Hello,

We fit out cell-culture labs and need a small self-driving battery vehicle. It carries one microplate at a time along the bench, taking it out of one instrument's nest and putting it into the next. Technicians do this by hand now, also at night. We would take 150 a year.

Plates have the SBS footprint, 127.76 x 85.48 mm, each ±0.25, and are up to 42.5 mm high and 0.5 kg. Our nests hold the plate's underside 122 mm above the mat, behind a 3 mm rim. They are open 72 mm wide at the front, with 10 mm free beneath. The plate's near end lies 10 mm beyond the end of the bay. Bays are 120 mm wide and entered nose first; the vehicle must correct its aim there without backing out. Mats carry 15 mm printed codes and have joints with steps up to 2 mm.

Limits: 210 mm long with the plate aboard, 150 mm high when empty, 2.5 kg. It must not tip with 1 kg on the plate's place at full reach, and a 0.5 kg plate may sag 1 mm there at most. If power fails, the plate stays at its height. Lowering or drawing in, it may press a finger with 15 N at most.

We need 400 mm/s, a pick-up within 15 s, and 3 h of work per charge. Our contactless docks face the vehicle's left side, coil centre 67 mm above the mat, and should refill it in 90 minutes.

It moves between 5 °C and 35 °C rooms, so it gets wet with dew, and it is wiped with 70% ethanol. A spill on top must not reach the electronics.

Works cost should stay under 1,500 euros, with at most 10,000 euros of tooling in all. The maker is a small instrument firm with its own machine shop, and buys castings, mouldings, sheet metal, extrusions, prints, stampings, circuit boards and finishing from the usual suppliers.

Regards

---

**What the nest fixes**

Whatever carries the plate must pass under 122 mm and lift it over a rim at 125 mm. I put the carrying surface at 118 mm when low and 127 mm when raised, a lift of 9 mm. That leaves 4 mm below the plate going in and 2 mm over the rim coming out.

The plate rides 20.5 mm ahead of the vehicle's middle. A stroke of 150 mm puts its near end 13.6 mm in front of a 186 mm body, against the 10 mm asked. I size for 0.65 kg, or 6.4 N, to keep something over the 0.5 kg.

**A blade under the plate**

A gripper from above has to clear the top of a plate on board, at 118 + 42.5 = 160.5 mm. The empty vehicle may be only 150 mm high, so the gripper would have to fold down, which takes a further drive.

A flat aluminium blade, 64 x 3 mm, goes underneath instead. It has 4 mm a side in the nest's opening and 2.5 mm a side between my own front pins. With 6.4 N acting 85.5 mm from its support (I = 144 mm⁴), its tip bends about 0.3 mm. A 1 mm rubber pad holds the plate by friction.

Eight 4 mm pins in the deck locate the plate at home. Their tops are at 125 mm, so the raised plate clears them by 2 mm as well.

**Lifting the slide, not the blade**

A lift on the moving carriage would drag a motor and its lead through 150 mm. I raise the whole slide on a stage, so its leads follow only 9 mm.

A rack would run back when power fails. An M5 screw, with a lead angle of 3.3°, holds by itself. The stage, slide and plate weigh about 10.5 N, an estimate. At a friction of 0.25 in an acetal nut, that takes about 8 N mm of the motor's 10. The stage only lies on the nut, so it comes down by its own weight and the motor cannot press it onto a finger.

The same screw on the slide would need 188 turns, 38 s at 300 rpm. A toothed belt on 14-tooth pulleys moves 28 mm a turn, so 150 rpm covers the stroke in about 2 s. Slide and lift both run on bought size 9 profile rails.

**Correcting aim in a 120 mm bay**

Two driven wheels and castors must turn to move sideways. A 186 x 105 mm body is about 206 mm across its rounded corners and cannot turn in the bay. Four 40 mm mecanum wheels, each with eight rollers at 45°, move it sideways directly. One camera reads the mat through a hole in the base, and another looks ahead.

A rigid four-wheeled frame lifts a wheel on a 2 mm step and loses that wheel's steering. Springs soft enough to follow 2 mm under a 5 N wheel load sink 2.4 mm more when the reach adds 6 N, which uses up the clearance over the rim. So the front wheels are fixed and the rear pair hangs on a rocker. The step needs 2/80, or 1.4°; the rocker allows 2° each way.

At full reach the front axle carries (18.6 x 67 + 1.0 x 217 + 6.4 x 237.5)/134 = 22 N, or 11 N a wheel. On the gear motor's shaft this would act 6 mm in front of the gearbox. Instead, each hub is a cup over two 8 x 12 x 3.5 mm ball bearings, and the wheel's middle lies 1 mm from theirs. The motor only turns the hub, and floats on a foam cushion.

**Weight low down, to stop tipping**

The vehicle tips over its front axle, 67 mm ahead of the middle. One kilogram at full reach acts 103.5 mm beyond that; blade and pad add 9 kg mm, so 112 kg mm tip it. A 2 kg vehicle without the blade has about 1.9 x 67 = 127 kg mm to hold it, taking its centre at mid-length.

The base is therefore 6 mm stainless 304, about 0.64 kg. In aluminium it would be 0.42 kg lighter, the holding moment would drop to 99 kg mm, and the vehicle would fall over.

**A slot in the deck that liquid will find**

The blade's neck needs a slot through the deck. I set the slot beside the rail, not over it, inside a raised band 1.5 mm high that turns spills away. What still enters falls into a gutter on the stage and leaves by a tube through a hole in the base. The boards are to be varnished against dew.

**Energy and the dock**

Three 18650 cells give 11.1 V x 2.6 Ah = 29 Wh. At about 6.5 W, 3 h take 19.5 Wh. A 1.5 A receiver puts that back in roughly 70 minutes. It stands on an aluminium plate at 67 mm height, which leads its heat into the base.

**Making 150 a year within 10,000 euros of tooling**

- **Shell:** openings on three sides would need slides in a mould, which could take the whole tooling sum. I print it in tough resin and paint it. A metal shell would screen the dock's field.
- **Deck, blade, stage, tray, upright, carrier, bridge and blocks:** milled 6061; deck, tray and carrier are anodised. Inside corners suit stock cutters.
- **Base, motor bracket, coil and port plates:** laser-cut sheet, bent where needed with a radius of one thickness.
- **Spindles, nest and roller pins, pillars, lift screw:** turned.
- **Hubs, cradle, belt clamp, switch guard:** powder-printed nylon. The hubs' D bores are broached to the motor shaft.
- **Rollers:** 32 a vehicle, 4,800 a year. They alone earn a mould, with polyurethane shot over a brass sleeve.
- **Smaller pieces:** rocker, nut and drain are sawn from stock, panes routed, pad and cushions laser-cut.
- **Bought:** motors, rails, bearings, belt, pulleys, cameras, sensors, pack and receiver.

**Order of assembly**

1. Wheels, bearings and motors go into their axle blocks; the front blocks go on the base, the rear ones under the rocker and bridge.
2. Battery cradle, floor camera, coil plate and main board follow.
3. Lift and slide are built on the upright, which is screwed to the base as one unit.
4. Pillars, leads and pack go in. The shell hangs on the pillars and the deck is screwed down on their metal tips.
5. The blade goes on last, through clearance holes, and is lined up between the pins.

**Check against the brief**

- Plate fit: met on size. The largest plate keeps 0.18 mm a side lengthwise and 0.22 mm across; whether the pins' lead-ins centre it against the pad's friction is to be tested.
- Nest height and opening: met on size on a level mat, with 4 mm under the plate and 2 mm over the rim before sag. Missed with a 2 mm joint between the axles, which can dip the blade's tip 2.6 mm where 2 mm is free below it: the buyer must say whether joints lie there, and if so the blade must go in 1 mm higher, which leaves 0.4 mm above and below before sag, or the slide needs levelling. The blade's tip reaches 5.6 mm past the plate's far end; whether the nests leave room there is to be checked.
- Reach: met, 13.6 mm.
- Bay: met on width, 105 mm; reading the codes and correcting the aim there are to be tested. Length: met, 186 mm. Empty height: met, 134 mm over the blade's hand peg when raised.
- Mass: about 2 kg against 2.5; to be weighed.
- Tipping with 1 kg: holds by calculation, 127 against 112 kg mm; to be tested, as it depends on the true centre of mass. That may lie at most 8 mm ahead of mid-length, and is to be summed from the pieces.
- Sag: to be tested. The blade bends 0.3 mm; rail play and the single neck beside the rail add to it.
- Steps of 2 mm: the rocker follows one joint, 1.4° of 2°; climbing it on these rollers is to be tested.
- Height held without power: met by the screw, 3.3° against a friction angle of 14°.
- Finger force: about 10.5 N lowering. Drawing in depends on the motor's current limit, to be set for about 6 N. Both to be tested.
- Speed: to be tested. 400 mm/s needs 191 rpm from a 330 rpm motor, with least to spare on a low pack.
- Pick-up: about 9 s at no-load speeds; to be tested loaded.
- Running 3 h: 68% of the pack; to be tested. Charging: about 70 minutes before any taper; to be tested. A flat pack takes 2.6/1.5 h, or 104 minutes, which misses the 90 and needs a stronger receiver.
- Dock height: met, 67 mm.
- Dew and ethanol: to be tested.
- Spills: to be tested. With the stage up, the drain's mouth hangs 3 mm above the base's hole, the housing is open below, and the USB opening has no cover. A collar in the hole and a plug are needed, but not in the model yet.
- Cost and tooling: not costed; quotes are needed before release. The printed shell, laser-cut base and bought rails serve them.

Three more weak spots stay open. The lift motor has only a fifth of its torque in hand, which is gone at a friction of 0.31; it needs a slower gear. Both wheels of a side have the same hand, so roller drag turns the vehicle a little when it runs sideways, and the floor camera must correct that until the rear hubs are exchanged, which cancels it. Changing the pack means taking off blade, deck and shell, and lining up the blade again.

design.py (build123d, millimetres) builds the pieces and their assembly, and ends with product, the parts list, where each made piece names the folder of its shop programs. Its other words: bodies: what moves as one, the first standing still; joins: how the copies of a body hold; joints: a tree, each at 0 in the pose drawn; after: joints that move first; holds_by: the pair that keeps a setting, or hand, or load; loose: taken away before the rest moves; lifted: off the floor for this move; flexible: thin and springy; stops: copies that meet at the end of a range; couples: gears, screws, belts and cables; followers: pushed along until they touch; rolls: how it runs on the floor; cables: drawn only; order: each copy with the way it comes from, and how far; show: about six seconds of the product at work; along: threaded on before the wire is fixed; prop: only held or worked on; carries: the load of its use; yearly: how many are made in a year; spec: the ratings, loads, sizes and flows of such a product. Part 1 of 2:

FILE: design.py
from math import degrees, pi, radians, tan

from build123d import *


# Body; the spatula comes out toward -x
BODY_L, BODY_W, BODY_R, WALL = 186, 105, 10, 2
SKIRT_Z, SHELL_TOP = 7, 109
RIM_W, RIM_T, LUG_W, LUG_HOLE = 4, 2, 12, 6.5  # inner rim, whose lugs hang the shell on the pillars
WINDOW_W, STRIP_Z, STRIP_H, STRIP_R = 70, 70, 4, 3
PANEL_X, PANEL_Z, PANEL_W, PANEL_H, PANEL_R = -37.3, 67, 32.5, 27.5, 6
PORT_X, PORT_Z, PORT_W, PORT_H, PORT_R = 28.4, 53.4, 14, 14.5, 3
PANE_T, PANE_GAP, LAP, STRIP_LAP = 1, 0.25, 3.5, 1  # rebates for the bonded panes
SIGHT_W, SIGHT_H, LAMP_SLOT_H = 22, 20, 2.5  # openings behind window and light strip
SWITCH_X, SWITCH_Y, SWITCH_MID, SWITCH_TRAVEL, FINGER_W, FINGER_H = 84.25, -8, 2.2, 2, 22, 16  # main switch at the rear
DECK_T, DECK_EDGE, SPIGOT, SPIGOT_GAP = 2.5, 1, 1.5, 0.3
BAND_L, BAND_W, BAND_H = 183, 58, 1.5  # raised band under the spatula, ends set in for the edge cutter
SLOT_L, SLOT_W, SLOT_R, SLOT_Y = 172, 8, 1.6, 21  # the slot lies beside the rail, over a gutter
POCKET_L, POCKET_W, POCKET_Y, POCKET_R, POCKET_H = 176, 39, 6.5, 5.5, 2  # room for the raised carrier
DECK_TOP, DECK_UNDER, RIM_Z = SHELL_TOP + DECK_T, SHELL_TOP - SPIGOT, SHELL_TOP - SPIGOT - RIM_T

# Screw holes, sheet and fits
M3, M3_CLEAR, M3_CSK, M3_BORE = 3, 3.4, 6.8, 6
M4, M4_CLEAR, M4_CSK = 4, 4.5, 9
HOLE_DEPTH, TAP_DEPTH = 10, 8.5
SHEET, BEND_R, CORNER_R, PCB_T, PRINT_T = 1.5, 1.5, 2, 1.6, 2
PRESS, BEARING_PLAY, PLAY = 0.03, 0.03, 0.2

# SBS plate with wells 96, and the SBS nest between the pins
PLATE_L, PLATE_W, PLATE_H, FLANGE_H, WELL_PITCH = 127.76, 85.48, 42.5, 2.41, 9
NEST_L, NEST_W, NEST_X = 128.4, 86.2, -20.5
PIN_D, PIN_H, PIN_TIP, PIN_SEAT_L, LEAD_IN, LEAD_ANGLE = 4, 13.5, 1, DECK_T + SPIGOT, 1.5, 20
LEAD_Z = PIN_H - LEAD_IN / tan(radians(LEAD_ANGLE))
END_PIN_Y, SIDE_PIN_X = 36.5, 59.2
SIDES = [(i, j) for i in (-1, 1) for j in (-1, 1)]
PINS = [(NEST_X + i * x, j * y) for x, y in (((NEST_L + PIN_D) / 2, END_PIN_Y), (SIDE_PIN_X, (NEST_W + PIN_D) / 2)) for i, j in SIDES]
PIN_TURNS = [90 + 90 * i for i, j in SIDES] + [-90 * j for i, j in SIDES]  # each lead-in faces the nest
EYE_D, EYE_PITCH, EYE_L = 5, 0.5, 24
EYES = [(NEST_X + i * 48, i * 40.5) for i in (-1, 1)]  # sensors under two opposite corners of a seated plate

# Spatula, about the middle of the carriage
STROKE, LIFT = 150, 9
OUT_X = -STROKE / 2
SPATULA_Z, SPATULA_T, SPATULA_W, SPATULA_R, SPATULA_TIP, SPATULA_TAIL = 114, 3, 64, 3, -165, 17
PAD_L, PAD_W, PAD_T, PAD_X = 134, 61, 1, -94
PAD_HOLES, PAD_HOLE_D = [(-96, 27), (-80, 27), (-35, 27)], 3.4  # for pushing a worn pad off
PEG_AT, PEG_H, PEG_TIP = (8, -26), 8, 0.4
PLATE_X, PLATE_Z = NEST_X - STROKE, SPATULA_Z + SPATULA_T + PAD_T

# Mecanum wheels
WHEEL_R, WHEEL_W, WHEEL_X, WHEEL_Y = 20, 18, 67, 40
ROLLERS, ROLLER_R, ROLLER_END_R, ROLLER_L, ROLLER_ANGLE = 8, 4, 3.15, 15.6, 45
SLEEVE_D, SLEEVE_WALL, SLEEVE_L, ROLLER_PIN_D, ROLLER_PIN_HOLE, ROLLER_PIN_DRILL = 3, 0.4, 16, 2, 1.9, 1.95
TAB_R, TAB_T, TAB_GAP, HUB_R = 2.5, 2.5, 0.3, 19.4
ROLLER_PIN_L = SLEEVE_L + 2 * (TAB_GAP + TAB_T)
WAIST_R, RING_R, CUP_D, WEB_T, HUB_PITCH, BROACH_WAY = 11.5, 12.5, 20, 3, 13, 3.4  # the hub is a cup over its bearings

# N20 gear motors
MOTOR_W, MOTOR_H, MOTOR_GEARS, MOTOR_CAN, MOTOR_BACK = 12, 10, 9, 15, 32
SHAFT_D, SHAFT_FLAT, SHAFT_L, BOSS_HOLE, BOSS_WAY, MOTOR_PITCH, MOTOR_HOLE = 3, 2.5, 10, 4.05, 4.3, 9, 1.8
MOTOR_Y = 34

# Axle blocks and spindles, along the wheel's axis from the motor's face
AXLE_W, AXLE_SEAT, AXLE_TOP, AXLE_BACK, AXLE_FACE, AXLE_PITCH, CHANNEL_R = 25, 8, 6.5, -17, -4, 19, 2
AXLE_MID, NOSE_D, NOSE_WEB, NOSE_HOLE = (AXLE_BACK + AXLE_FACE) / 2, 19, 1.5, 11
NOTCH_Y, NOTCH_L = MOTOR_H / 2 - CHANNEL_R, MOTOR_GEARS + PLAY
SPINDLE_D, RACE_OD, RACE_W = 8, 12, 3.5  # bearings MR128
NOSE_L, WEB_Z = NOSE_WEB + 2 * RACE_W, WHEEL_Y + WHEEL_W / 2 - WEB_T - MOTOR_Y
SPINDLE_BORE, SPINDLE_STEP_D, SPINDLE_STEP, SPINDLE_FLANGE_D = 6, 9, 0.5, 18
HUB_HOLES = [(i * HUB_PITCH / 2, 0) for i in (-1, 1)]
AXLE_HOLES = [(i * AXLE_PITCH / 2, j * (MOTOR_Y + AXLE_MID)) for i, j in SIDES]
CUSHION_L, CUSHION_W, CUSHION_T = 10, 8, 4

# Base, pillars and the rear wheels' rocker
BASE_L, BASE_W, BASE_T, BASE_R, SPINE_W, MIDDLE_L, FLOOR_HOLE = 180, 99, 6, 2.5, 57, 91, 20
BASE_TOP = WHEEL_R - AXLE_SEAT
BASE_Z = BASE_TOP - BASE_T
PILLAR_D, PILLAR_X, PILLAR_Y, PILLAR_TIP_D = 9, 40, 38.5, 6
PILLARS = [(i * PILLAR_X, j * PILLAR_Y) for i, j in SIDES]
PILLAR_L = DECK_UNDER - BASE_TOP
ROCKER_L, ROCKER_T, PIVOT_D, PIVOT_L, PIVOT_HOLE, ROCK = 2 * (MOTOR_Y + AXLE_FACE), 8, 4, 35, 4.05, 2
PIVOT_Z = WHEEL_R + AXLE_SEAT + ROCKER_T / 2
TUNNEL, LEG_T, BRIDGE_W, BRIDGE_H, LEG_Y = AXLE_W + 0.4, 6, 24, 28.5, 7.5
BRIDGE_END = TUNNEL / 2 + LEG_T
CEILING = round(PIVOT_Z - BASE_TOP + ROCKER_T / 2 + BRIDGE_W / 2 * tan(radians(ROCK)), 2)
BRIDGE_HOLES = [(i * (TUNNEL + LEG_T) / 2, j * LEG_Y) for i, j in SIDES]

# Pack of three 18650 cells, which draws out between the right pillars, and the charging receiver
PACK_L, PACK_W, PACK_H, PACK_R, PACK_Y, PACK_PLAY, STRAP_W, VOLTS = 68, 19, 55, 9, 14.5, 0.6, 20, 11.1
CRADLE_L, CRADLE_W, CRADLE_FLOOR, TONGUE_L, TONGUE_W = PACK_L + PACK_PLAY + 2 * PRINT_T, 17, 3, 56, 29
CRADLE_HOLES, PACK_LEAD_Z, PACK_LEAD_W = [(i * 20, 24) for i in (-1, 1)], 50, 8
COIL_W, COIL_T, COIL_STAND = 40, 4, (-26.5, -45.5)

# Miniature profile rails, size 9
RAIL_W, RAIL_H, RAIL_PITCH, RAIL_SINK, GUIDE_H = 9, 6.5, 20, 3.5, 10
CAR_L, CAR_W, CAR_PITCH = 28.9, 20, (10, 15)
CAR_HOLES = [(i * CAR_PITCH[0] / 2, j * CAR_PITCH[1] / 2) for i, j in SIDES]
SLIDE_RAIL_L, LIFT_RAIL_L = 180, 50
RAIL_XS = [k * RAIL_PITCH for k in range(-4, 5)]

# Lift
STAGE_L, STAGE_T, STAGE_TOP, STAGE_UNDER, STAGE_LEG_W, STAGE_FOOT, INNER_R = 169, 12, 83, 71, 24, 25, 4.5
LIFT_X, LIFT_Z, STAGE_SINK = -52, 58, 4.5
LIFT_RAIL_ZS = [LIFT_Z + k * RAIL_PITCH for k in (-1, 0, 1)]
LIFT_CAR_HOLES = [(LIFT_X + y, LIFT_Z + x) for x, y in CAR_HOLES]
STOP_X, STOP_Z, STOP_D, STOP_L, STOP_SLOT_W = -44.5, 40, 4, 30, 4.6
UPRIGHT_T, UPRIGHT_FRONT, UPRIGHT_TOE, UPRIGHT_BACK, MAST_BACK = 8, -66, -52, -17, -54
UPRIGHT_KNEE, UPRIGHT_SHOULDER, UPRIGHT_TOP, UPRIGHT_SCREWS = 28, 83, 105, (-46, -23)
UPRIGHT_FACE = -STAGE_T / 2 - GUIDE_H
UPRIGHT_Y = UPRIGHT_FACE - UPRIGHT_T / 2
SCREW_X, SCREW_D, SCREW_PITCH, SCREW_WAY, THREAD_L, RELIEF_D, RELIEF_L = -28, 5, 0.8, 6, 17, 3.8, 1.5
BLOCK_Z, BLOCK_L, BLOCK_H, BLOCK_NOSE, BLOCK_WEB, BLOCK_GAP, BLOCK_PITCH = 45, 22, 16, 10, 7.5, 7.5, 12
BLOCK_HOLE_Z = SHEET + BLOCK_GAP / 2
BEARING_D, BEARING_OD, BEARING_W, SHOULDER_D = 8, 16, 5, 14  # bearing 688
JOURNAL_L, COLLAR_D, COLLAR_H, SOCKET_L, GRUB_D, GRUB_L, SCREW_GRUB_Z = 12.5, 10, 2, 8, 2.5, 3, -10
NUT_W, NUT_H, NUT_NOSE, NUT_HEEL = 12, 6, 6, UPRIGHT_FACE + 0.4

# Tray under the slide's rail, with the gutter and its drain
TRAY_L, TRAY_H, TRAY_T, TRAY_EDGE, GUTTER_WALL = 177, 8, 2, -5.5, 1.5
GUTTER_IN, GUTTER_OUT, GUTTER_R, GUTTER_DEPTH, SHALLOW_DEPTH, SHALLOW_L = 12.5, 26, 3.2, 5, 2.5, 7.5
DRAIN_AT, DRAIN_D, DRAIN_WALL, DRAIN_L, DRAIN_HOLE, DRAIN_WAY = (-50, 15.6), 6, 0.6, 80, 6.1, 10

# Slide, drawn by a toothed belt under the gutter
RAIL_Z = STAGE_TOP + TRAY_T
CARRIER_Z = RAIL_Z + GUIDE_H
CARRIER_L, CARRIER_T, CARRIER_SIDE, CARRIER_SINK, CARRIER_R, KEEL, KEEL_Y = 20, 5, 11.5, 2.5, 3.2, 3.5, 13.5
NECK_W, NECK_H, NECK_PITCH = 6, SPATULA_Z - CARRIER_Z, 12
NECK_IN, NECK_OUT = SLOT_Y - NECK_W / 2, SLOT_Y + NECK_W / 2
NECK_HOLES = [(i * NECK_PITCH / 2, SLOT_Y) for i in (-1, 1)]
BELT_PITCH, BELT_W, BELT_BACK, BELT_LAND, BELT_TOOTH, BELT_Y = 2, 4, 0.376, 0.254, 0.75, 24.5  # round-tooth belt GT2
TEETH, PULLEY_X, PULLEY_Z, PULLEY_H, PULLEY_FLANGE_D, PULLEY_FLANGE_T, BUSH_D, BUSH_L = 14, 84, 77, 5.5, 12, 0.5, 5, 6.5
PITCH_R, BELT_Z = TEETH * BELT_PITCH / (2 * pi), PULLEY_Z + PULLEY_H / 2
CLAMP_IN, CLAMP_OUT, CLAMP_TOP, CLAMP_HOLE_Z, CLAMP_TAP = 29.4, 32.4, 3, -1, 8.5
JAW_L, JAW_SLOT, JAW_LIP, JAW_RIB = 5, 1.5, 1.2, 0.7
SLIDE_MOTOR_Z, BRACKET_W, BRACKET_END, BRACKET_FRONT, BRACKET_H, BRACKET_Z, TAKE_UP = 72.5, 12, 32, 60, 8, 66.5, 3
BRACKET_HOLES = [(x, BRACKET_Z) for x in (66, 76)]

# Cameras, sensors and boards
CAMERA_L, CAMERA_W, CAMERA_PITCH, CAMERA_FLANGE, CAMERA_Z = 36, 14, 30, 3, 86
SENSOR_T, SENSOR_EYE, SPACER_L, LIFT_SENSOR_AT, SLIDE_SENSOR_AT = 4, 8, 6, (-36, 27), (70, 80)
LIFT_SPACER_L = 4  # both home sensors stand 2 mm from what they see
SHORT_POST, LONG_POST, POST_AF, STUD_L = 20, 40, 5.5, 6
LEAD_D, LOOM_D, LOOM_Z, EYE_TIE_Z = 2.4, 5, 42, 66  # ties relieve the leads
BOARD_Z = BASE_TOP + LONG_POST
BOARD_TOP = BOARD_Z + PCB_T
BOARD_OUTLINE = [(-16, -47.6), (34.4, -47.6), (34.4, -33), (89.5, -33), (89.5, -21.5), (86.5, -21.5), (86.5, 10), (-16, 10)]
BOARD_HOLES, BOARD_HOLE_D, BOARD_R = [(-12, -17), (22, -31), (44, -22), (85.5, -25.5)], 3.2, 1
SWITCH_PINS, SWITCH_LEGS = (-2, 0, 2), (-4.1, 4.1)
GUARD_X, GUARD_DEPTH, GUARD_FLOOR, GUARD_TAB = 86.7, 3.6, 1, (8.6, 14)
MOTOR_LEADS, SMALL_LEADS = ("front left", "front right", "rear left", "rear right", "lift", "slide"), ("light", "lift sensor", "front plate", "rear plate", "slide sensor")
SOCKETS = {"floor camera": (-10.3, -10), "front camera": (-0.3, -10), **{name: (12 + 12.2 * k, -10) for k, name in enumerate(MOTOR_LEADS)},
           **{name: (9 * k - 4, -17.5) for k, name in enumerate(SMALL_LEADS)}, "pack": (55, -28.5), "charger": (67, -29)}  # all lie clear of the stage
LIGHT_OUTLINE = [(-25, 38), (-15, 38), (-15, 64), (33, 64), (33, 74), (-33, 74), (-33, 64), (-25, 64)]
LIGHT_HOLES, LIGHT_WIRES_Z, LIGHT_X = (50, 61), 42, UPRIGHT_FRONT - SHORT_POST
USB_W, USB_H, USB_L, USB_Y = 8.94, 3.26, 7.35, -49  # USB-C receptacle
USB_Z = BOARD_TOP + USB_H / 2
PORT_T, PORT_HEAD, USB_GAP, STEM_W, FOOT_L = 1, 22, 0.6, 13, 12
FOOT_HOLES = [(i * 3.25, 8) for i in (-1, 1)]
PORT_HOLES, COIL_HOLES = [[(x + dx, y + dy) for dx, dy in FOOT_HOLES] for x, y in ((PORT_X, USB_Y), COIL_STAND)]
FLOOR_CAMERA_HOLES = [(i * CAMERA_PITCH / 2, 0) for i in (-1, 1)]
MAST_HOLES = [*LIGHT_HOLES, CAMERA_Z - CAMERA_PITCH / 2, CAMERA_Z + CAMERA_PITCH / 2]
BASE_TAPPED = [*BOARD_HOLES, *FLOOR_CAMERA_HOLES, *PORT_HOLES, *COIL_HOLES, *[(x, y + PACK_Y) for x, y in CRADLE_HOLES]]
BASE_SUNK = [*PILLARS, *[(x + WHEEL_X, y) for x, y in BRIDGE_HOLES], *[(x - WHEEL_X, y) for x, y in AXLE_HOLES]]

UP, DOWN = (Align.CENTER, Align.CENTER, Align.MIN), (Align.CENTER, Align.CENTER, Align.MAX)


def rounded(corners):
    """A face through corners (x, y) or (x, y, radius)."""
    with BuildSketch(mode=Mode.PRIVATE) as face:
        with BuildLine():
            Polyline([c[:2] for c in corners], close=True)
        make_face()
        for x, y, r in (c for c in corners if len(c) == 3):
            fillet(face.vertices().sort_by_distance((x, y, 0))[0], r)
    return face.sketch


def make_shell():
    front, side, rim = Plane.YZ.offset(-BODY_L / 2), Plane.XZ.offset(BODY_W / 2), WALL + RIM_W
    with BuildPart() as shell:
        with BuildSketch(Plane.XY.offset(SKIRT_Z)):
            RectangleRounded(BODY_L, BODY_W, BODY_R)
            RectangleRounded(BODY_L - 2 * WALL, BODY_W - 2 * WALL, BODY_R - WALL, mode=Mode.SUBTRACT)
        extrude(amount=SHELL_TOP - SKIRT_Z)
        with BuildSketch(Plane.XY.offset(RIM_Z)):  # rim and lugs
            RectangleRounded(BODY_L, BODY_W, BODY_R)
            RectangleRounded(BODY_L - 2 * rim, BODY_W - 2 * rim, BODY_R - rim, mode=Mode.SUBTRACT)
            with GridLocations(2 * PILLAR_X, 2 * PILLAR_Y - PILLAR_D + LUG_W + RIM_W, 2, 2):
                RectangleRounded(LUG_W, LUG_W + RIM_W, CORNER_R)
            with Locations(*PILLARS):
                Circle(LUG_HOLE / 2, mode=Mode.SUBTRACT)
        extrude(amount=RIM_T)
        with BuildSketch(front):  # rebate for window and light strip
            with Locations((0, SHELL_TOP)):
                RectangleRounded(WINDOW_W, 2 * (SHELL_TOP - STRIP_Z), STRIP_R)
        extrude(amount=PANE_T, mode=Mode.SUBTRACT)
        with BuildSketch(front):
            with Locations((0, STRIP_Z + STRIP_LAP + LAMP_SLOT_H / 2)):
                RectangleRounded(WINDOW_W - 2 * LAP, LAMP_SLOT_H, STRIP_LAP)
            with Locations((UPRIGHT_Y, CAMERA_Z)):
                RectangleRounded(SIGHT_W, SIGHT_H, STRIP_R)
        extrude(amount=WALL, mode=Mode.SUBTRACT)
        with BuildSketch(side):  # rebate for the side panel
            with Locations((PANEL_X, PANEL_Z)):
                RectangleRounded(PANEL_W, PANEL_H, PANEL_R)
        extrude(amount=-PANE_T, mode=Mode.SUBTRACT)
        with BuildSketch(side):
            with Locations((PANEL_X, PANEL_Z)):
                RectangleRounded(PANEL_W - 2 * LAP, PANEL_H - 2 * LAP, PANEL_R - LAP)
            with Locations((PORT_X, PORT_Z)):
                RectangleRounded(PORT_W, PORT_H, PORT_R)
        extrude(amount=-WALL, mode=Mode.SUBTRACT)
        with BuildSketch(Plane.YZ.offset(BODY_L / 2)):  # finger opening at the switch
            with Locations((SWITCH_Y, BOARD_TOP + SWITCH_MID)):
                RectangleRounded(FINGER_W, FINGER_H, PORT_R)
        extrude(amount=-WALL, mode=Mode.SUBTRACT)
    return shell.part


def make_deck():
    inset = WALL + SPIGOT_GAP
    with BuildPart() as deck:
        with BuildSketch():
            RectangleRounded(BODY_L, BODY_W, BODY_R)
        extrude(amount=DECK_T)
        fillet(deck.edges().group_by(Axis.Z)[-1], DECK_EDGE)
        with BuildSketch():
            RectangleRounded(BODY_L - 2 * inset, BODY_W - 2 * inset, BODY_R - inset)
        extrude(amount=-SPIGOT)
        with BuildSketch(Plane.YZ):  # band with coved flanks
            with Locations((0, DECK_T + BAND_H / 2)):
                Rectangle(BAND_W + 2 * BAND_H, BAND_H)
            with Locations(*[(j * (BAND_W / 2 + BAND_H), DECK_T + BAND_H) for j in (-1, 1)]):
                Circle(BAND_H, mode=Mode.SUBTRACT)
        extrude(amount=BAND_L / 2, both=True)
        with BuildSketch():
            with Locations((0, SLOT_Y)):
                RectangleRounded(SLOT_L, SLOT_W, SLOT_R)
            with Locations(*PINS):
                Circle(PIN_D / 2)
            with Locations(*EYES):
                Circle(EYE_D / 2)
        extrude(amount=DECK_T + BAND_H, both=True, mode=Mode.SUBTRACT)
        with BuildSketch(Plane.XY.offset(-SPIGOT)):
            with Locations((0, POCKET_Y)):
                RectangleRounded(POCKET_L, POCKET_W, POCKET_R)
        extrude(amount=POCKET_H, mode=Mode.SUBTRACT)
        with Locations(*[(x, y, DECK_T) for x, y in PILLARS]):
            CounterSinkHole(M3_CLEAR / 2, M3_CSK / 2, counter_sink_angle=90)
    return deck.part


def pin(height, tip, seat):  # pressed in until its foot is flush
    with BuildPart() as post:
        with Locations((0, 0, -seat)):
            Cylinder((PIN_D + PRESS) / 2, seat + height, align=UP)
        fillet(post.edges().sort_by(Axis.Z)[-1], tip)
        chamfer(post.edges().sort_by(Axis.Z)[0], 0.3)
    return post.part


def make_nest_pin():
    with BuildPart() as post:
        add(pin(PIN_H, PIN_TIP, PIN_SEAT_L))
        split(bisect_by=Plane(Location(((PIN_D + PRESS) / 2, 0, LEAD_Z), (0, 90 - LEAD_ANGLE, 0))), keep=Keep.BOTTOM)  # lead-in
    return post.part


def make_peg():  # pushes the spatula home by hand
    return pin(PEG_H, PEG_TIP, SPATULA_T)


def make_spatula():
    with BuildPart() as spatula:
        with BuildSketch():
            with Locations(((SPATULA_TIP + SPATULA_TAIL) / 2, 0)):
                RectangleRounded(SPATULA_TAIL - SPATULA_TIP, SPATULA_W, SPATULA_R)
        extrude(amount=SPATULA_T)
        with Locations(*PAD_HOLES):
            Hole(PAD_HOLE_D / 2)
        with Locations(PEG_AT):
            Hole(PIN_D / 2)
        with Locations(*NECK_HOLES):  # their play lets the blade be lined up between the pins
            Hole(M3_CLEAR / 2)
    return spatula.part


def pane(corners, thickness=PANE_T):
    with BuildPart() as sheet:
        with BuildSketch():
            add(rounded(corners))
        extrude(amount=thickness)
    return sheet.part


def oblong(width, height, radius, x=0, y=0):
    return [(x + i * width / 2, y + j * height / 2, radius) for i, j in ((-1, -1), (1, -1), (1, 1), (-1, 1))]


PANE_Y = WINDOW_W / 2 - PANE_GAP
WINDOW_H = SHELL_TOP - STRIP_Z - STRIP_H - PANE_GAP
WINDOW = [(-PANE_Y, 0), (PANE_Y, 0), (PANE_Y, WINDOW_H), (-PANE_Y, WINDOW_H)]
STRIP = [(-PANE_Y, PANE_GAP, STRIP_R - PANE_GAP), (PANE_Y, PANE_GAP, STRIP_R - PANE_GAP), (PANE_Y, STRIP_H), (-PANE_Y, STRIP_H)]
PANEL = oblong(PANEL_W - 2 * PANE_GAP, PANEL_H - 2 * PANE_GAP, PANEL_R - PANE_GAP)
PAD, CUSHION = oblong(PAD_L, PAD_W, SPATULA_R), oblong(CUSHION_L, CUSHION_W, 1)


def make_window():
    return pane(WINDOW)


def make_light_strip():
    return pane(STRIP)


def make_side_panel():  # the charging coil lies behind it
    return pane(PANEL)


def make_pad():
    return pane(PAD, PAD_T)


def make_motor_cushion():  # squeezed by a quarter, it holds a wheel motor up in its block, but lets it follow the hub
    return pane(CUSHION, CUSHION_T)


def cross(length, width, arm_l, arm_w, radius):
    quarter = [(length / 2, width / 2), (arm_l / 2, width / 2), (arm_l / 2, arm_w / 2)]
    half = quarter + [(-x, y) for x, y in quarter[::-1]]
    return [(i * x, i * y, radius) for i in (1, -1) for x, y in half]


BASE = cross(BASE_L, SPINE_W, MIDDLE_L, BASE_W, BASE_R)


def make_base():
    with BuildPart() as base:
        add(pane(BASE, BASE_T))
        Hole(FLOOR_HOLE / 2)
        with Locations(DRAIN_AT):
            Hole(DRAIN_WAY / 2)
        with Locations(*BASE_TAPPED):
            Hole(M3 / 2)
        with Locations(*[Location((x, y, 0), (180, 0, 0)) for x, y in BASE_SUNK]):
            CounterSinkHole(M3_CLEAR / 2, M3_CSK / 2, counter_sink_angle=90)
        with Locations(*[Location((x, UPRIGHT_Y, 0), (180, 0, 0)) for x in UPRIGHT_SCREWS]):
            CounterSinkHole(M4_CLEAR / 2, M4_CSK / 2, counter_sink_angle=90)
    return base.part


def make_pillar():  # its tip passes the shell's lug, so the deck is screwed down on metal
    with BuildPart() as pillar:
        Cylinder(PILLAR_D / 2, PILLAR_L - RIM_T, align=UP)
        Cylinder(PILLAR_TIP_D / 2, PILLAR_L, align=UP)
        with Locations((0, 0, 0), (0, 0, PILLAR_L)):
            Hole(M3 / 2, HOLE_DEPTH)
    return pillar.part


def make_axle_block():  # its nose holds the wheel's bearings, its channel the motor; its seat faces -y
    with BuildPart() as block:
        with Locations((0, (AXLE_TOP - AXLE_SEAT) / 2, AXLE_MID)):
            Box(AXLE_W, AXLE_TOP + AXLE_SEAT, AXLE_FACE - AXLE_BACK)
        with Locations((0, 0, AXLE_FACE)):
            Cylinder(NOSE_D / 2, NOSE_L - AXLE_FACE, align=UP)
        with BuildSketch():
            with Locations((0, MOTOR_H / 2)):
                RectangleRounded(MOTOR_W + PLAY, NOSE_D, CHANNEL_R, align=(Align.CENTER, Align.MAX))
        extrude(amount=AXLE_BACK, mode=Mode.SUBTRACT)
        with Locations((0, NOTCH_Y, 0)):  # the gearbox rises into this notch, and the channel's round corners lock it there
            Box(AXLE_W, NOSE_D, NOTCH_L, align=(Align.CENTER, Align.MIN, Align.MAX), mode=Mode.SUBTRACT)
        with Locations((0, 0, NOSE_L)):
            CounterBoreHole(NOSE_HOLE / 2, (RACE_OD + BEARING_PLAY) / 2, 2 * RACE_W, NOSE_L)
        with Locations(Location((0, -AXLE_SEAT, AXLE_MID), (90, 0, 0))), GridLocations(AXLE_PITCH, 0, 2, 1):
            Hole(M3 / 2, HOLE_DEPTH)
    return block.part


SPINDLE = [(SPINDLE_D - BEARING_PLAY, NOSE_WEB), (SPINDLE_STEP_D, NOSE_L), (SPINDLE_FLANGE_D, NOSE_L + SPINDLE_STEP)]


def make_spindle():
    with BuildPart() as spindle:
        with Locations((0, 0, WEB_Z)):
            for d, start in SPINDLE:
                Cylinder(d / 2, WEB_Z - start, align=DOWN)
        chamfer(spindle.edges().sort_by(Axis.Z)[0], 0.25)
        Hole(SPINDLE_BORE / 2)
        with Locations(*HUB_HOLES):
            Hole(M3 / 2)
    return spindle.part


def make_rocker():  # the rear axle blocks hang under it, so that all four wheels bear
    with BuildPart() as rocker:
        Box(AXLE_W, ROCKER_L, ROCKER_T)
        with Locations(*AXLE_HOLES):
            Hole(M3_CLEAR / 2)
        with Locations(Plane.YZ):
            Hole(PIVOT_HOLE / 2)
    return rocker.part


def make_bridge():  # carries the rocker's pivot; its ceiling stops the rocking
    with BuildPart() as bridge:
        Box(2 * BRIDGE_END, BRIDGE_W, BRIDGE_H, align=UP)
        Box(TUNNEL, BRIDGE_W, CEILING, align=UP, mode=Mode.SUBTRACT)
        with Locations(*BRIDGE_HOLES):
            Hole(M3 / 2, HOLE_DEPTH)
        with Locations(Location((0, 0, PIVOT_Z - BASE_TOP), (0, 90, 0))):
            Hole((PIVOT_D - PRESS) / 2)
    return bridge.part


def make_cradle():  # walls the pack in on five sides
    inside_h = PACK_H + PACK_PLAY
    with BuildPart() as cradle:
        with Locations((0, (CRADLE_W - PRINT_T) / 2, 0)):
            Box(CRADLE_L, CRADLE_W + PRINT_T, CRADLE_FLOOR + inside_h + PRINT_T, align=UP)
        add(pane(oblong(TONGUE_L, TONGUE_W, CORNER_R, y=TONGUE_W / 2), CRADLE_FLOOR))
        with Locations((0, CRADLE_W / 2, CRADLE_FLOOR)):
            Box(PACK_L + PACK_PLAY, CRADLE_W, inside_h, align=UP, mode=Mode.SUBTRACT)
        with BuildSketch(Plane.YZ):  # way for the lead
            with Locations((CRADLE_W, PACK_LEAD_Z)):
                SlotOverall(PACK_W + PACK_LEAD_W, PACK_LEAD_W)
        extrude(amount=CRADLE_L, mode=Mode.SUBTRACT)
        with Locations(*[(x, y, CRADLE_FLOOR) for x, y in CRADLE_HOLES]):
            CounterSinkHole(M3_CLEAR / 2, M3_CSK / 2, counter_sink_angle=90)
    return cradle.part


def roller_places(hand):
    return [Rot(0, 0, 360 * k / ROLLERS) * Pos(WHEEL_R - ROLLER_R, 0, 0) * Rot(-hand * ROLLER_ANGLE, 0, 0) for k in range(ROLLERS)]


def d_bore(play):
    """The section of a motor's shaft, with that much play."""
    with BuildSketch(mode=Mode.PRIVATE) as bore:
        Circle((SHAFT_D + play) / 2)
        with Locations((0, SHAFT_FLAT - (SHAFT_D - play) / 2)):
            Rectangle(SHAFT_D, SHAFT_D, align=(Align.CENTER, Align.MIN), mode=Mode.SUBTRACT)
    return bore.sketch


def hub(hand):
    half, motor_face = WHEEL_W / 2, MOTOR_Y - WHEEL_Y
    with BuildPart(mode=Mode.PRIVATE) as tabs:
        with BuildSketch(Plane.XY.offset(ROLLER_PIN_L / 2 - TAB_T), Plane.XY.offset(-ROLLER_PIN_L / 2)):
            with Locations((-ROLLER_R, 0)):
                SlotCenterToCenter(2 * ROLLER_R, 2 * TAB_R)
            Circle(ROLLER_PIN_HOLE / 2, mode=Mode.SUBTRACT)
        extrude(amount=TAB_T)
    with BuildPart() as body:
        with BuildSketch(Plane.XZ):
            Polygon((0, -half), (RING_R, -half), (RING_R, -5), (WAIST_R, -2.5), (WAIST_R, 2.5), (RING_R, 5), (RING_R, half), (0, half), align=None)
        revolve(axis=Axis.Z)
        with Locations(*roller_places(hand)):
            add(tabs.part)
        Cylinder(HUB_R, WHEEL_W, mode=Mode.INTERSECT)  # keeps the tabs off the floor and the shell
        with Locations((0, 0, half - WEB_T)):  # cup, and the stem that centres it in the spindle
            Cylinder(CUP_D / 2, WHEEL_W, align=DOWN, mode=Mode.SUBTRACT)
            Cylinder((SPINDLE_BORE - PLAY) / 2, WEB_Z - NOSE_WEB, align=DOWN)
        with BuildSketch():  # printed tight and broached to the shaft's size: a push fit, so that the wheel follows the encoder
            add(d_bore(-PRESS))
        extrude(amount=half, both=True, mode=Mode.SUBTRACT)
        with Locations((0, 0, half)):  # way for the broach
            Hole(BROACH_WAY / 2, half - motor_face - SHAFT_L)
        with Locations(*[(x, y, half) for x, y in HUB_HOLES]):
            CounterSinkHole(M3_CLEAR / 2, M3_CSK / 2, WEB_T, counter_sink_angle=90)
    return body.part


def make_right_hub():
    return hub(1)


def make_left_hub():
    return hub(-1)


def make_roller():  # the barrel fills the wheel's circle
    end = ROLLER_L / 2
    with BuildPart() as roller:
        with BuildSketch(Plane.XZ):
            with BuildLine():
                ThreePointArc((ROLLER_END_R, -end), (ROLLER_R, 0), (ROLLER_END_R, end))
                Polyline((ROLLER_END_R, end), (SLEEVE_D / 2, end), (SLEEVE_D / 2, -end), (ROLLER_END_R, -end))
            make_face()
        revolve(axis=Axis.Z)
    return roller.part


def make_roller_sleeve():
    with BuildPart() as sleeve:
        Cylinder(SLEEVE_D / 2, SLEEVE_L)
        Hole(SLEEVE_D / 2 - SLEEVE_WALL)
    return sleeve.part


def make_roller_pin():  # pressed through both tabs; its outer end is knurled
    return make_dowel(ROLLER_PIN_D, ROLLER_PIN_L)


UPRIGHT = [(UPRIGHT_TOE, BASE_TOP), (UPRIGHT_BACK, BASE_TOP), (UPRIGHT_BACK, UPRIGHT_SHOULDER, 2), (MAST_BACK, UPRIGHT_SHOULDER, INNER_R), (MAST_BACK, UPRIGHT_TOP, 2),
           (UPRIGHT_FRONT, UPRIGHT_TOP), (UPRIGHT_FRONT, UPRIGHT_KNEE, 2), (UPRIGHT_TOE, UPRIGHT_KNEE, INNER_R)]
UPRIGHT_TAPPED = [*[(LIFT_X, z) for z in LIFT_RAIL_ZS], LIFT_SENSOR_AT]
BLOCK_HOLES = [(SCREW_X + i * BLOCK_PITCH / 2, BLOCK_Z + BLOCK_HOLE_Z) for i in (-1, 1)]


def make_upright():  # lies flat: its y is the height above the floor
    with BuildPart() as upright:
        add(pane(UPRIGHT, UPRIGHT_T))
        for places, d in ((UPRIGHT_TAPPED, M3), (BLOCK_HOLES, M3_CLEAR), ([(STOP_X, STOP_Z)], STOP_D - PRESS)):
            with Locations(*places):
                Hole(d / 2)
        with Locations(*[Location((x, BASE_TOP, UPRIGHT_T / 2), (90, 0, 0)) for x in UPRIGHT_SCREWS]):
            Hole(M4 / 2, HOLE_DEPTH)
        with Locations(*[Location((UPRIGHT_FRONT, z, UPRIGHT_T / 2), (0, 90, 0)) for z in MAST_HOLES]):
            Hole(M3 / 2, HOLE_DEPTH)
    return upright.part


LEG_FRONT, LEG_BACK, HEEL_Z = LIFT_X - STAGE_LEG_W / 2, LIFT_X + STAGE_LEG_W / 2, BRACKET_Z - BRACKET_H / 2
STAGE = [(LEG_FRONT, STAGE_FOOT, 2), (LEG_BACK, STAGE_FOOT, 2), (LEG_BACK, STAGE_UNDER, INNER_R), (BRACKET_FRONT, STAGE_UNDER, INNER_R), (BRACKET_FRONT, HEEL_Z, 2),
         (STAGE_L / 2, HEEL_Z, 2), (STAGE_L / 2, STAGE_TOP), (-STAGE_L / 2, STAGE_TOP), (-STAGE_L / 2, STAGE_UNDER, 2), (LEG_FRONT, STAGE_UNDER, INNER_R)]
STAGE_TAPPED = [SLIDE_SENSOR_AT, *BRACKET_HOLES]


def make_stage():  # lies flat: its y is the height above the floor
    with BuildPart() as stage:
        add(pane(STAGE, STAGE_T))
        with BuildSketch():  # the slot's ends stop the lift
            with Locations((STOP_X, STOP_Z - LIFT / 2)):
                SlotOverall(LIFT + STOP_D, STOP_SLOT_W, rotation=90)
        extrude(amount=STAGE_T, mode=Mode.SUBTRACT)
        with Locations(*[Location((x, z, 0), (180, 0, 0)) for x, z in LIFT_CAR_HOLES]):
            CounterBoreHole(M3_CLEAR / 2, M3_BORE / 2, STAGE_SINK)
        with Locations(*STAGE_TAPPED):
            Hole(M3 / 2)
        with Locations(Location((0, STAGE_TOP, STAGE_T / 2), (90, 0, 0))):
            with Locations(*[(x, 0) for x in RAIL_XS]):
                Hole(M3 / 2, HOLE_DEPTH)
            with Locations((SCREW_X, 0)):
                Hole(SCREW_WAY / 2, STAGE_TOP - STAGE_UNDER)
    return stage.part


def motor_holes(x, y):
    return [(x + i * MOTOR_PITCH / 2, y) for i in (-1, 1)]


def make_lift_block():
    with BuildPart() as block:
        with Locations((0, (BLOCK_NOSE + UPRIGHT_FACE) / 2, 0)):
            Box(BLOCK_L, BLOCK_NOSE - UPRIGHT_FACE, BLOCK_H, align=UP)
        with Locations((0, UPRIGHT_FACE + BLOCK_WEB, SHEET)):
            Box(BLOCK_L, BLOCK_NOSE - UPRIGHT_FACE, BLOCK_GAP, align=(Align.CENTER, Align.MIN, Align.MIN), mode=Mode.SUBTRACT)
        with Locations((0, 0, BLOCK_H)):
            CounterBoreHole(SHOULDER_D / 2, (BEARING_OD + BEARING_PLAY) / 2, BEARING_W, BLOCK_H - SHEET)
        Hole(BOSS_HOLE / 2)
        with Locations(*motor_holes(0, 0)):
            Hole(MOTOR_HOLE / 2)
        with Locations(Location((0, UPRIGHT_FACE, BLOCK_HOLE_Z), (90, 0, 0))), GridLocations(BLOCK_PITCH, 0, 2, 1):
            Hole(M3 / 2, BLOCK_WEB)
    return block.part


def make_lift_screw():  # M5: its lead angle of 3.3 degrees locks itself
    with BuildPart() as screw:
        with Locations((0, 0, COLLAR_H + RELIEF_L)):
            Cylinder(SCREW_D / 2, THREAD_L - RELIEF_L, align=UP)
        chamfer(screw.edges().sort_by(Axis.Z)[-1], 0.6)
        Cylinder(RELIEF_D / 2, COLLAR_H + RELIEF_L, align=UP)
        Cylinder(COLLAR_D / 2, COLLAR_H, align=UP)
        Cylinder((BEARING_D - BEARING_PLAY) / 2, JOURNAL_L, align=DOWN)
        with Locations((0, 0, -JOURNAL_L)):
            Hole(SHAFT_D / 2, SOCKET_L)
        with Locations(Location((0, 0, SCREW_GRUB_Z), (-90, 0, 0))):
            Cylinder(GRUB_D / 2, BEARING_D, align=UP, mode=Mode.SUBTRACT)
    return screw.part


def make_lift_nut():  # the upright keeps it from turning; the stage only lies on it, so it sinks by its weight and can't clamp a finger
    with BuildPart() as nut:
        with Locations((0, (NUT_NOSE + NUT_HEEL) / 2, 0)):
            Box(NUT_W, NUT_NOSE - NUT_HEEL, NUT_H, align=DOWN)
        Hole(SCREW_D / 2)
    return nut.part


TRAY_SIDE, STOP_FACE = GUTTER_OUT + GUTTER_WALL, (STROKE + CARRIER_L) / 2
TRAY_HALF = [(TRAY_L / 2, TRAY_EDGE), (TRAY_L / 2, CLAMP_OUT), (STOP_FACE, CLAMP_OUT), (STOP_FACE, TRAY_SIDE, 2.1)]  # its ears stop the slide
TRAY = TRAY_HALF + [(-x, *rest) for x, *rest in TRAY_HALF[::-1]]
GUTTERS = [(oblong(TRAY_L - 2 * GUTTER_WALL - short, GUTTER_OUT - GUTTER_IN, GUTTER_R, short / 2, (GUTTER_IN + GUTTER_OUT) / 2), depth)
           for short, depth in ((0, SHALLOW_DEPTH), (SHALLOW_L, GUTTER_DEPTH))]  # shallow over the idler's screw, whose adhesive seals it


def make_tray():  # clamped between stage and rail; it catches what comes through the deck's slot
    with BuildPart() as tray:
        add(pane(TRAY, TRAY_H))
        with Locations((0, GUTTER_IN - GUTTER_WALL, TRAY_T)):
            Box(TRAY_L, CAR_W, TRAY_H, align=(Align.CENTER, Align.MAX, Align.MIN), mode=Mode.SUBTRACT)
        for corners, depth in GUTTERS:
            with BuildSketch(Plane.XY.offset(TRAY_H)):
                add(rounded(corners))
            extrude(amount=-depth, mode=Mode.SUBTRACT)
        for places, d in (([(x, 0) for x in RAIL_XS], M3_CLEAR), ([DRAIN_AT], DRAIN_HOLE), ([(-PULLEY_X, BELT_Y)], M3)):
            with Locations(*places):
                Hole(d / 2)
    return tray.part


def make_drain():  # leads from the gutter through the base
    return make_ring(DRAIN_D, DRAIN_D - 2 * DRAIN_WALL, DRAIN_L)


with BuildSketch() as CARRIER:  # what runs down the neck gathers in the valley and drips off the keel
    add(rounded([(-CARRIER_SIDE, 0), (KEEL_Y, 0, CARRIER_R), (KEEL_Y, -KEEL), (NECK_OUT, -KEEL), (NECK_OUT, NECK_H), (NECK_IN, NECK_H), (NECK_IN, CARRIER_T), (-CARRIER_SIDE, CARRIER_T)]))
    with Locations((NECK_IN - CARRIER_R, CARRIER_T)):
        Circle(CARRIER_R, mode=Mode.SUBTRACT)


def make_carrier():
    with BuildPart() as carrier:
        with BuildSketch(Plane.YZ):
            add(CARRIER.sketch)
        extrude(amount=CARRIER_L / 2, both=True)
        with Locations(*[(x, y, CARRIER_T) for x, y in CAR_HOLES]):
            CounterBoreHole(M3_CLEAR / 2, M3_BORE / 2, CARRIER_SINK, CARRIER_T)
        with Locations(*[(x, y, NECK_H) for x, y in NECK_HOLES]):
            Hole(M3 / 2, HOLE_DEPTH)
        with Locations(Location((0, NECK_OUT, CLAMP_HOLE_Z), (-90, 0, 0))), GridLocations(NECK_PITCH, 0, 2, 1):
            Hole(M3 / 2, CLAMP_TAP)
    return carrier.part


def make_belt_clamp():  # reaches round the gutter; the ribs of its jaw stand between the belt's teeth
    shoulder, belt, slot = STAGE_TOP + 0.5 - CARRIER_Z, BELT_Z - BELT_W / 2 - CARRIER_Z, CLAMP_IN - JAW_SLOT
    with BuildPart() as clamp:
        with BuildSketch(Plane.YZ):
            Polygon((NECK_OUT, -KEEL), (CLAMP_IN, -KEEL), (CLAMP_IN, shoulder), (CLAMP_OUT, shoulder), (CLAMP_OUT, CLAMP_TOP), (NECK_OUT, CLAMP_TOP), align=None)
        extrude(amount=CARRIER_L / 2, both=True)
        with BuildSketch(Plane.YZ):
            Polygon((slot - JAW_LIP, belt - PRINT_T), (CLAMP_OUT, belt - PRINT_T), (CLAMP_OUT, shoulder), (CLAMP_IN, shoulder), (CLAMP_IN, belt), (slot, belt),
                    (slot, belt + BELT_W), (slot - JAW_LIP, belt + BELT_W), align=None)
        extrude(amount=JAW_L / 2, both=True)
        with Locations((0, slot + JAW_RIB / 2, belt)), GridLocations(BELT_PITCH, 0, 3, 1):
            Box(JAW_RIB, JAW_RIB, BELT_W, align=UP)
        with Locations(Location((0, CLAMP_OUT, CLAMP_HOLE_Z), (-90, 0, 0))), GridLocations(NECK_PITCH, 0, 2, 1):
            CounterSinkHole(M3_CLEAR / 2, M3_CSK / 2, counter_sink_angle=90)
    return clamp.part


BRACKET_Y = STAGE_T / 2 - BELT_Y
BRACKET_HOLES_MOTOR = [(y, x) for x, y in motor_holes(0, 0)]

with BuildSketch() as BRACKET_LEG:  # its slots take up the belt
    add(rounded([(BRACKET_FRONT, HEEL_Z, CORNER_R), (PULLEY_X + BRACKET_W / 2, HEEL_Z, CORNER_R), (PULLEY_X + BRACKET_W / 2, HEEL_Z + BRACKET_H), (BRACKET_FRONT, HEEL_Z + BRACKET_H, CORNER_R)]))
    with Locations(*BRACKET_HOLES):
        SlotCenterToCenter(TAKE_UP, M3_CLEAR, mode=Mode.SUBTRACT)


def make_motor_bracket():  # about the motor's face
    reach, drop = BRACKET_END - BELT_Y, HEEL_Z + BRACKET_H - SLIDE_MOTOR_Z
    with BuildPart() as bracket:
        with BuildSketch(Plane.YZ):
            add(rounded([(BRACKET_Y, drop), (BRACKET_Y + SHEET, drop), (BRACKET_Y + SHEET, 0, BEND_R), (reach, 0), (reach, SHEET), (BRACKET_Y, SHEET, BEND_R + SHEET)]))
        extrude(amount=BRACKET_W / 2, both=True)
        with BuildSketch(Plane.XZ.offset(-BRACKET_Y)), Locations((-PULLEY_X, -SLIDE_MOTOR_Z)):
            add(BRACKET_LEG.sketch)
        extrude(amount=-SHEET)
        Hole(BOSS_WAY / 2)
        with Locations(*BRACKET_HOLES_MOTOR):
            Hole(MOTOR_HOLE / 2)
    return bracket.part


def stand(thickness, head, x, z):
    """A square plate with its middle at x and z, on a stem whose foot is screwed to the base."""
    with BuildPart(mode=Mode.PRIVATE) as plate:
        with BuildSketch(Plane.YZ):
            add(rounded([(0, 0, 2 * thickness), (FOOT_L, 0), (FOOT_L, thickness), (thickness, thickness, thickness), (thickness, z - BASE_TOP), (0, z - BASE_TOP)]))
        extrude(amount=STEM_W / 2, both=True)
        with BuildSketch(Plane.XZ):
            with Locations((x, z - BASE_TOP)):
                RectangleRounded(head, head, CORNER_R)
        extrude(amount=-thickness)
        with Locations(*FOOT_HOLES):
            Hole(M3_CLEAR / 2)
    return plate.part


PORT_PLATE, COIL_PLATE = (PORT_T, PORT_HEAD, 0, PORT_Z), (SHEET, COIL_W, PANEL_X - COIL_STAND[0], PANEL_Z)


def make_port_plate():
    with BuildPart() as plate:
        add(stand(*PORT_PLATE))
        with BuildSketch(Plane.XZ):
            with Locations((0, USB_Z - BASE_TOP)):
                RectangleRounded(USB_W + 2 * USB_GAP, USB_H + 2 * USB_GAP, CORNER_R)
        extrude(amount=-PORT_T, mode=Mode.SUBTRACT)
    return plate.part


def make_coil_plate():  # centres the receiver behind the side panel, and takes its heat
    return stand(*COIL_PLATE)


def make_switch_guard():  # closes the finger opening in front of the board
    screw = (BOARD_HOLES[-1][0] - GUARD_X, BOARD_HOLES[-1][1] - SWITCH_Y)
    with BuildPart() as guard:
        with BuildSketch(Plane.YZ):
            RectangleRounded(FINGER_W + 2 * PRINT_T, FINGER_H + 2 * PRINT_T, PORT_R + PRINT_T)
        extrude(amount=GUARD_DEPTH)
        with Locations((GUARD_DEPTH, screw[1] - 4, -SWITCH_MID)):
            Box(*GUARD_TAB, PRINT_T, align=(Align.MAX, Align.MIN, Align.MIN))
        with BuildSketch(Plane.YZ.offset(GUARD_FLOOR)):
            RectangleRounded(FINGER_W, FINGER_H, PORT_R)
        extrude(amount=GUARD_DEPTH, mode=Mode.SUBTRACT)
        Box(2 * GUARD_DEPTH, SWITCH_TRAVEL + 2.8, 2.1, mode=Mode.SUBTRACT)  # way for the lever
        with Locations(screw):
            Hole(M3_CLEAR / 2)
    return guard.part


def make_main_board():
    with BuildPart() as board:
        add(pane([(*c, BOARD_R) for c in BOARD_OUTLINE], PCB_T))
        for places, d in ((BOARD_HOLES, BOARD_HOLE_D), ([(SWITCH_X, SWITCH_Y + y) for y in SWITCH_PINS], 0.9), ([(SWITCH_X, SWITCH_Y + y) for y in SWITCH_LEGS], 1.5)):
            with Locations(*places):
                Hole(d / 2)
    return board.part


def make_light_board():  # faces forward: its x is the product's -y
    with BuildPart() as board:
        add(pane([(-y, z, BOARD_R) for y, z in LIGHT_OUTLINE], PCB_T))
        with Locations(*[(-UPRIGHT_Y, z) for z in LIGHT_HOLES]):
            Hole(BOARD_HOLE_D / 2)
    return board.part


# Bought parts

def make_plate():  # 96 square wells with pointed bottoms
    with BuildPart(mode=Mode.PRIVATE) as well:
        with BuildSketch(Plane.XY.offset(7)):
            Rectangle(8.2, 8.2)
        extrude(amount=PLATE_H)
        with BuildSketch(Plane.XY.offset(7)):
            Rectangle(8.2, 8.2)
        extrude(amount=-4.5, taper=38)
    with BuildPart(mode=Mode.PRIVATE) as bottom:
        with BuildSketch(Plane.XY.offset(6)):
            Rectangle(8.6, 8.6)
        extrude(amount=-4.5, taper=38)
    with BuildPart() as plate:
        with BuildSketch():
            RectangleRounded(PLATE_L, PLATE_W, 3)
        extrude(amount=FLANGE_H)
        with BuildSketch():
            RectangleRounded(124.4, 82.2, 5)
        extrude(amount=PLATE_H, taper=0.7)
        with BuildSketch():
            RectangleRounded(122, 79.8, 3.8)
        extrude(amount=PLATE_H - 1.2, taper=0.7, mode=Mode.SUBTRACT)
        with Locations((0, 0, PLATE_H)):
            Box(12 * WELL_PITCH + 0.8, 8 * WELL_PITCH + 0.8, PLATE_H - 6, align=DOWN)
        with GridLocations(WELL_PITCH, WELL_PITCH, 12, 8):
            add(bottom.part)
            add(well.part, mode=Mode.SUBTRACT)
    return plate.part


def rail_bar(length, play):
    w, n, h = RAIL_W / 2 + play, 3.7 + play, RAIL_H
    with BuildPart(mode=Mode.PRIVATE) as bar:
        with BuildSketch(Plane.YZ):
            with BuildLine():
                Polyline((0, -play), (w, -play), (w, h * 0.45), (n, h * 0.58), (n, h * 0.68), (w, h * 0.8), (w, h * 0.95 + play), (w - h * 0.05, h + play), (0, h + play), close=True)
            make_face()
            mirror(about=Plane.YZ)
        extrude(amount=length / 2, both=True)
    return bar.part


def make_rail(length):
    with BuildPart() as rail:
        add(rail_bar(length, 0))
        with Locations((0, 0, RAIL_H)), GridLocations(RAIL_PITCH, 0, (length - 10) // RAIL_PITCH + 1, 1):
            CounterBoreHole(1.75, M3_BORE / 2, RAIL_SINK)
    return rail.part


def make_carriage():
    with BuildPart() as carriage:
        with Locations((0, 0, 2)):
            Box(18.9, CAR_W, GUIDE_H - 2, align=UP)
            Box(CAR_L, CAR_W - 0.6, GUIDE_H - 2.4, align=UP)  # end caps
        add(rail_bar(CAR_L, 0.15), mode=Mode.SUBTRACT)
        with Locations(*[(x, y, GUIDE_H) for x, y in CAR_HOLES]):
            Hole(M3 / 2, 3)
    return carriage.part


def make_motor():
    end = -MOTOR_GEARS - MOTOR_CAN
    with BuildPart() as motor:
        Box(MOTOR_W, MOTOR_H, 1.5, align=DOWN)
        with Locations((0, 0, 1 - MOTOR_GEARS), (0, 0, end - 2)):  # gearbox plate and encoder board
            Box(MOTOR_W, MOTOR_H, 1, align=DOWN)
        with Locations((4.9, -3.9, -0.5), (-4.9, 3.9, -0.5)):
            Cylinder(1, MOTOR_GEARS - 1, align=DOWN)
        with Locations((-1.8, -1.8, 0.8 - MOTOR_GEARS)):
            Cylinder(2.9, 3.2, align=UP)
        Cylinder(2, 0.8, align=UP)
        Hole(SHAFT_D / 2 + 0.03, 2)
        with Locations(*motor_holes(0, 0)):
            Hole(0.8, 2)
        with BuildSketch(Plane.XY.offset(-MOTOR_GEARS)):
            Circle(MOTOR_W / 2)
            Rectangle(MOTOR_W + 1, MOTOR_H, mode=Mode.INTERSECT)
        extrude(amount=-MOTOR_CAN)
        with Locations((0, 0, end)):
            Cylinder(2.5, 6, align=DOWN)
        with Locations((0, 0, -MOTOR_BACK)):
            Cylinder(3.8, 3, align=UP)
    return motor.part


def make_motor_shaft():
    with BuildPart() as shaft:
        with Locations((0, 0, -4.5)):
            Cylinder(SHAFT_D / 2, SHAFT_L + 4.5, align=UP)
            Cylinder(3.5, 2.8, align=UP)  # last gear
        with Locations((0, SHAFT_FLAT - SHAFT_D / 2, 1)):
            Box(SHAFT_D, SHAFT_D, SHAFT_L, align=(Align.CENTER, Align.MIN, Align.MIN), mode=Mode.SUBTRACT)
    return shaft.part

def make_camera():
    with BuildPart() as camera:
        Box(CAMERA_W, CAMERA_L, CAMERA_FLANGE, align=UP)
        Box(CAMERA_W, 20, 9, align=UP)
        Cylinder(6, 18, align=UP)
        with Locations((0, 0, 18)):
            Hole(4, 1)
        with GridLocations(0, CAMERA_PITCH, 1, 2):
            Hole(BOARD_HOLE_D / 2)
    return camera.part


def make_sensor():
    with BuildPart() as sensor:
        with Locations((SENSOR_EYE / 2, 0, 0)):
            Box(SENSOR_EYE + 8, 7, SENSOR_T, align=UP)
        Hole(BOARD_HOLE_D / 2)
        with Locations((SENSOR_EYE, 0, SENSOR_T)):
            Hole(1.5, 0.5)
    return sensor.part


def make_plate_sensor():
    with BuildPart() as sensor:
        Cylinder(EYE_D / 2, EYE_L, align=DOWN)
    return sensor.part


def pulley(bore):
    tip_r = PITCH_R - BELT_LAND
    with BuildPart(mode=Mode.PRIVATE) as wheel:
        with BuildSketch():
            Circle(tip_r)
            with PolarLocations(tip_r - 0.2, TEETH):
                Circle(BELT_TOOTH - 0.2, mode=Mode.SUBTRACT)
        extrude(amount=PULLEY_H)
        with Locations((0, 0, 0), (0, 0, PULLEY_H - PULLEY_FLANGE_T)):
            Cylinder(PULLEY_FLANGE_D / 2, PULLEY_FLANGE_T, align=UP)
        with BuildSketch():
            add(bore)
        extrude(amount=PULLEY_H, mode=Mode.SUBTRACT)
    return wheel.part


def make_belt():  # its teeth, which travel with the clamp, are left off
    with BuildPart() as belt:
        with BuildSketch():
            SlotCenterToCenter(2 * PULLEY_X, 2 * (PITCH_R + BELT_BACK))
            SlotCenterToCenter(2 * PULLEY_X, 2 * (PITCH_R - BELT_LAND), mode=Mode.SUBTRACT)
        extrude(amount=BELT_W / 2, both=True)
    return belt.part


def make_pack():
    with BuildPart() as pack:
        with BuildSketch(Plane.YZ):
            add(rounded(oblong(PACK_W, PACK_H, PACK_R, PACK_W / 2)))
        extrude(amount=PACK_L / 2, both=True)
    return pack.part


def make_strap():  # round the pack and its cradle
    with BuildPart() as strap:
        with BuildSketch():
            for grow, mode in ((1, Mode.ADD), (0, Mode.SUBTRACT)):
                half = [(CRADLE_L / 2 + grow, -PRINT_T - grow), (CRADLE_L / 2 + grow, CRADLE_W + grow / 2), (PACK_L / 2 + grow / 2, PACK_W + grow)]
                add(rounded(half + [(-x, y) for x, y in half[::-1]]), mode=mode)
        extrude(amount=STRAP_W / 2, both=True)
    return strap.part


def make_coil():
    return pane(oblong(COIL_W, COIL_W, CORNER_R), COIL_T)


def make_tie(lead):
    """A cable tie round a pillar, and the lead on its +y side."""
    with BuildPart() as tie:
        with BuildSketch(), Locations((0, lead / 2)):
            RectangleRounded(PILLAR_D + 2, PILLAR_D + lead + 2, 5)
            with Locations((PILLAR_D / 2 + 2, 0)):  # head
                Rectangle(4, 4)
            RectangleRounded(PILLAR_D, PILLAR_D + lead, 4, mode=Mode.SUBTRACT)
        extrude(amount=1.25, both=True)
    return tie.part


def make_usb_socket():
    with BuildPart() as socket:
        with BuildSketch(Plane.XZ):
            RectangleRounded(USB_W, USB_H, 1.3)
        extrude(amount=-USB_L)
        with BuildSketch(Plane.XZ):
            RectangleRounded(USB_W - 0.6, USB_H - 0.7, 1)
            Rectangle(6.7, 0.7, mode=Mode.SUBTRACT)
        extrude(amount=-6.2, mode=Mode.SUBTRACT)
    return socket.part
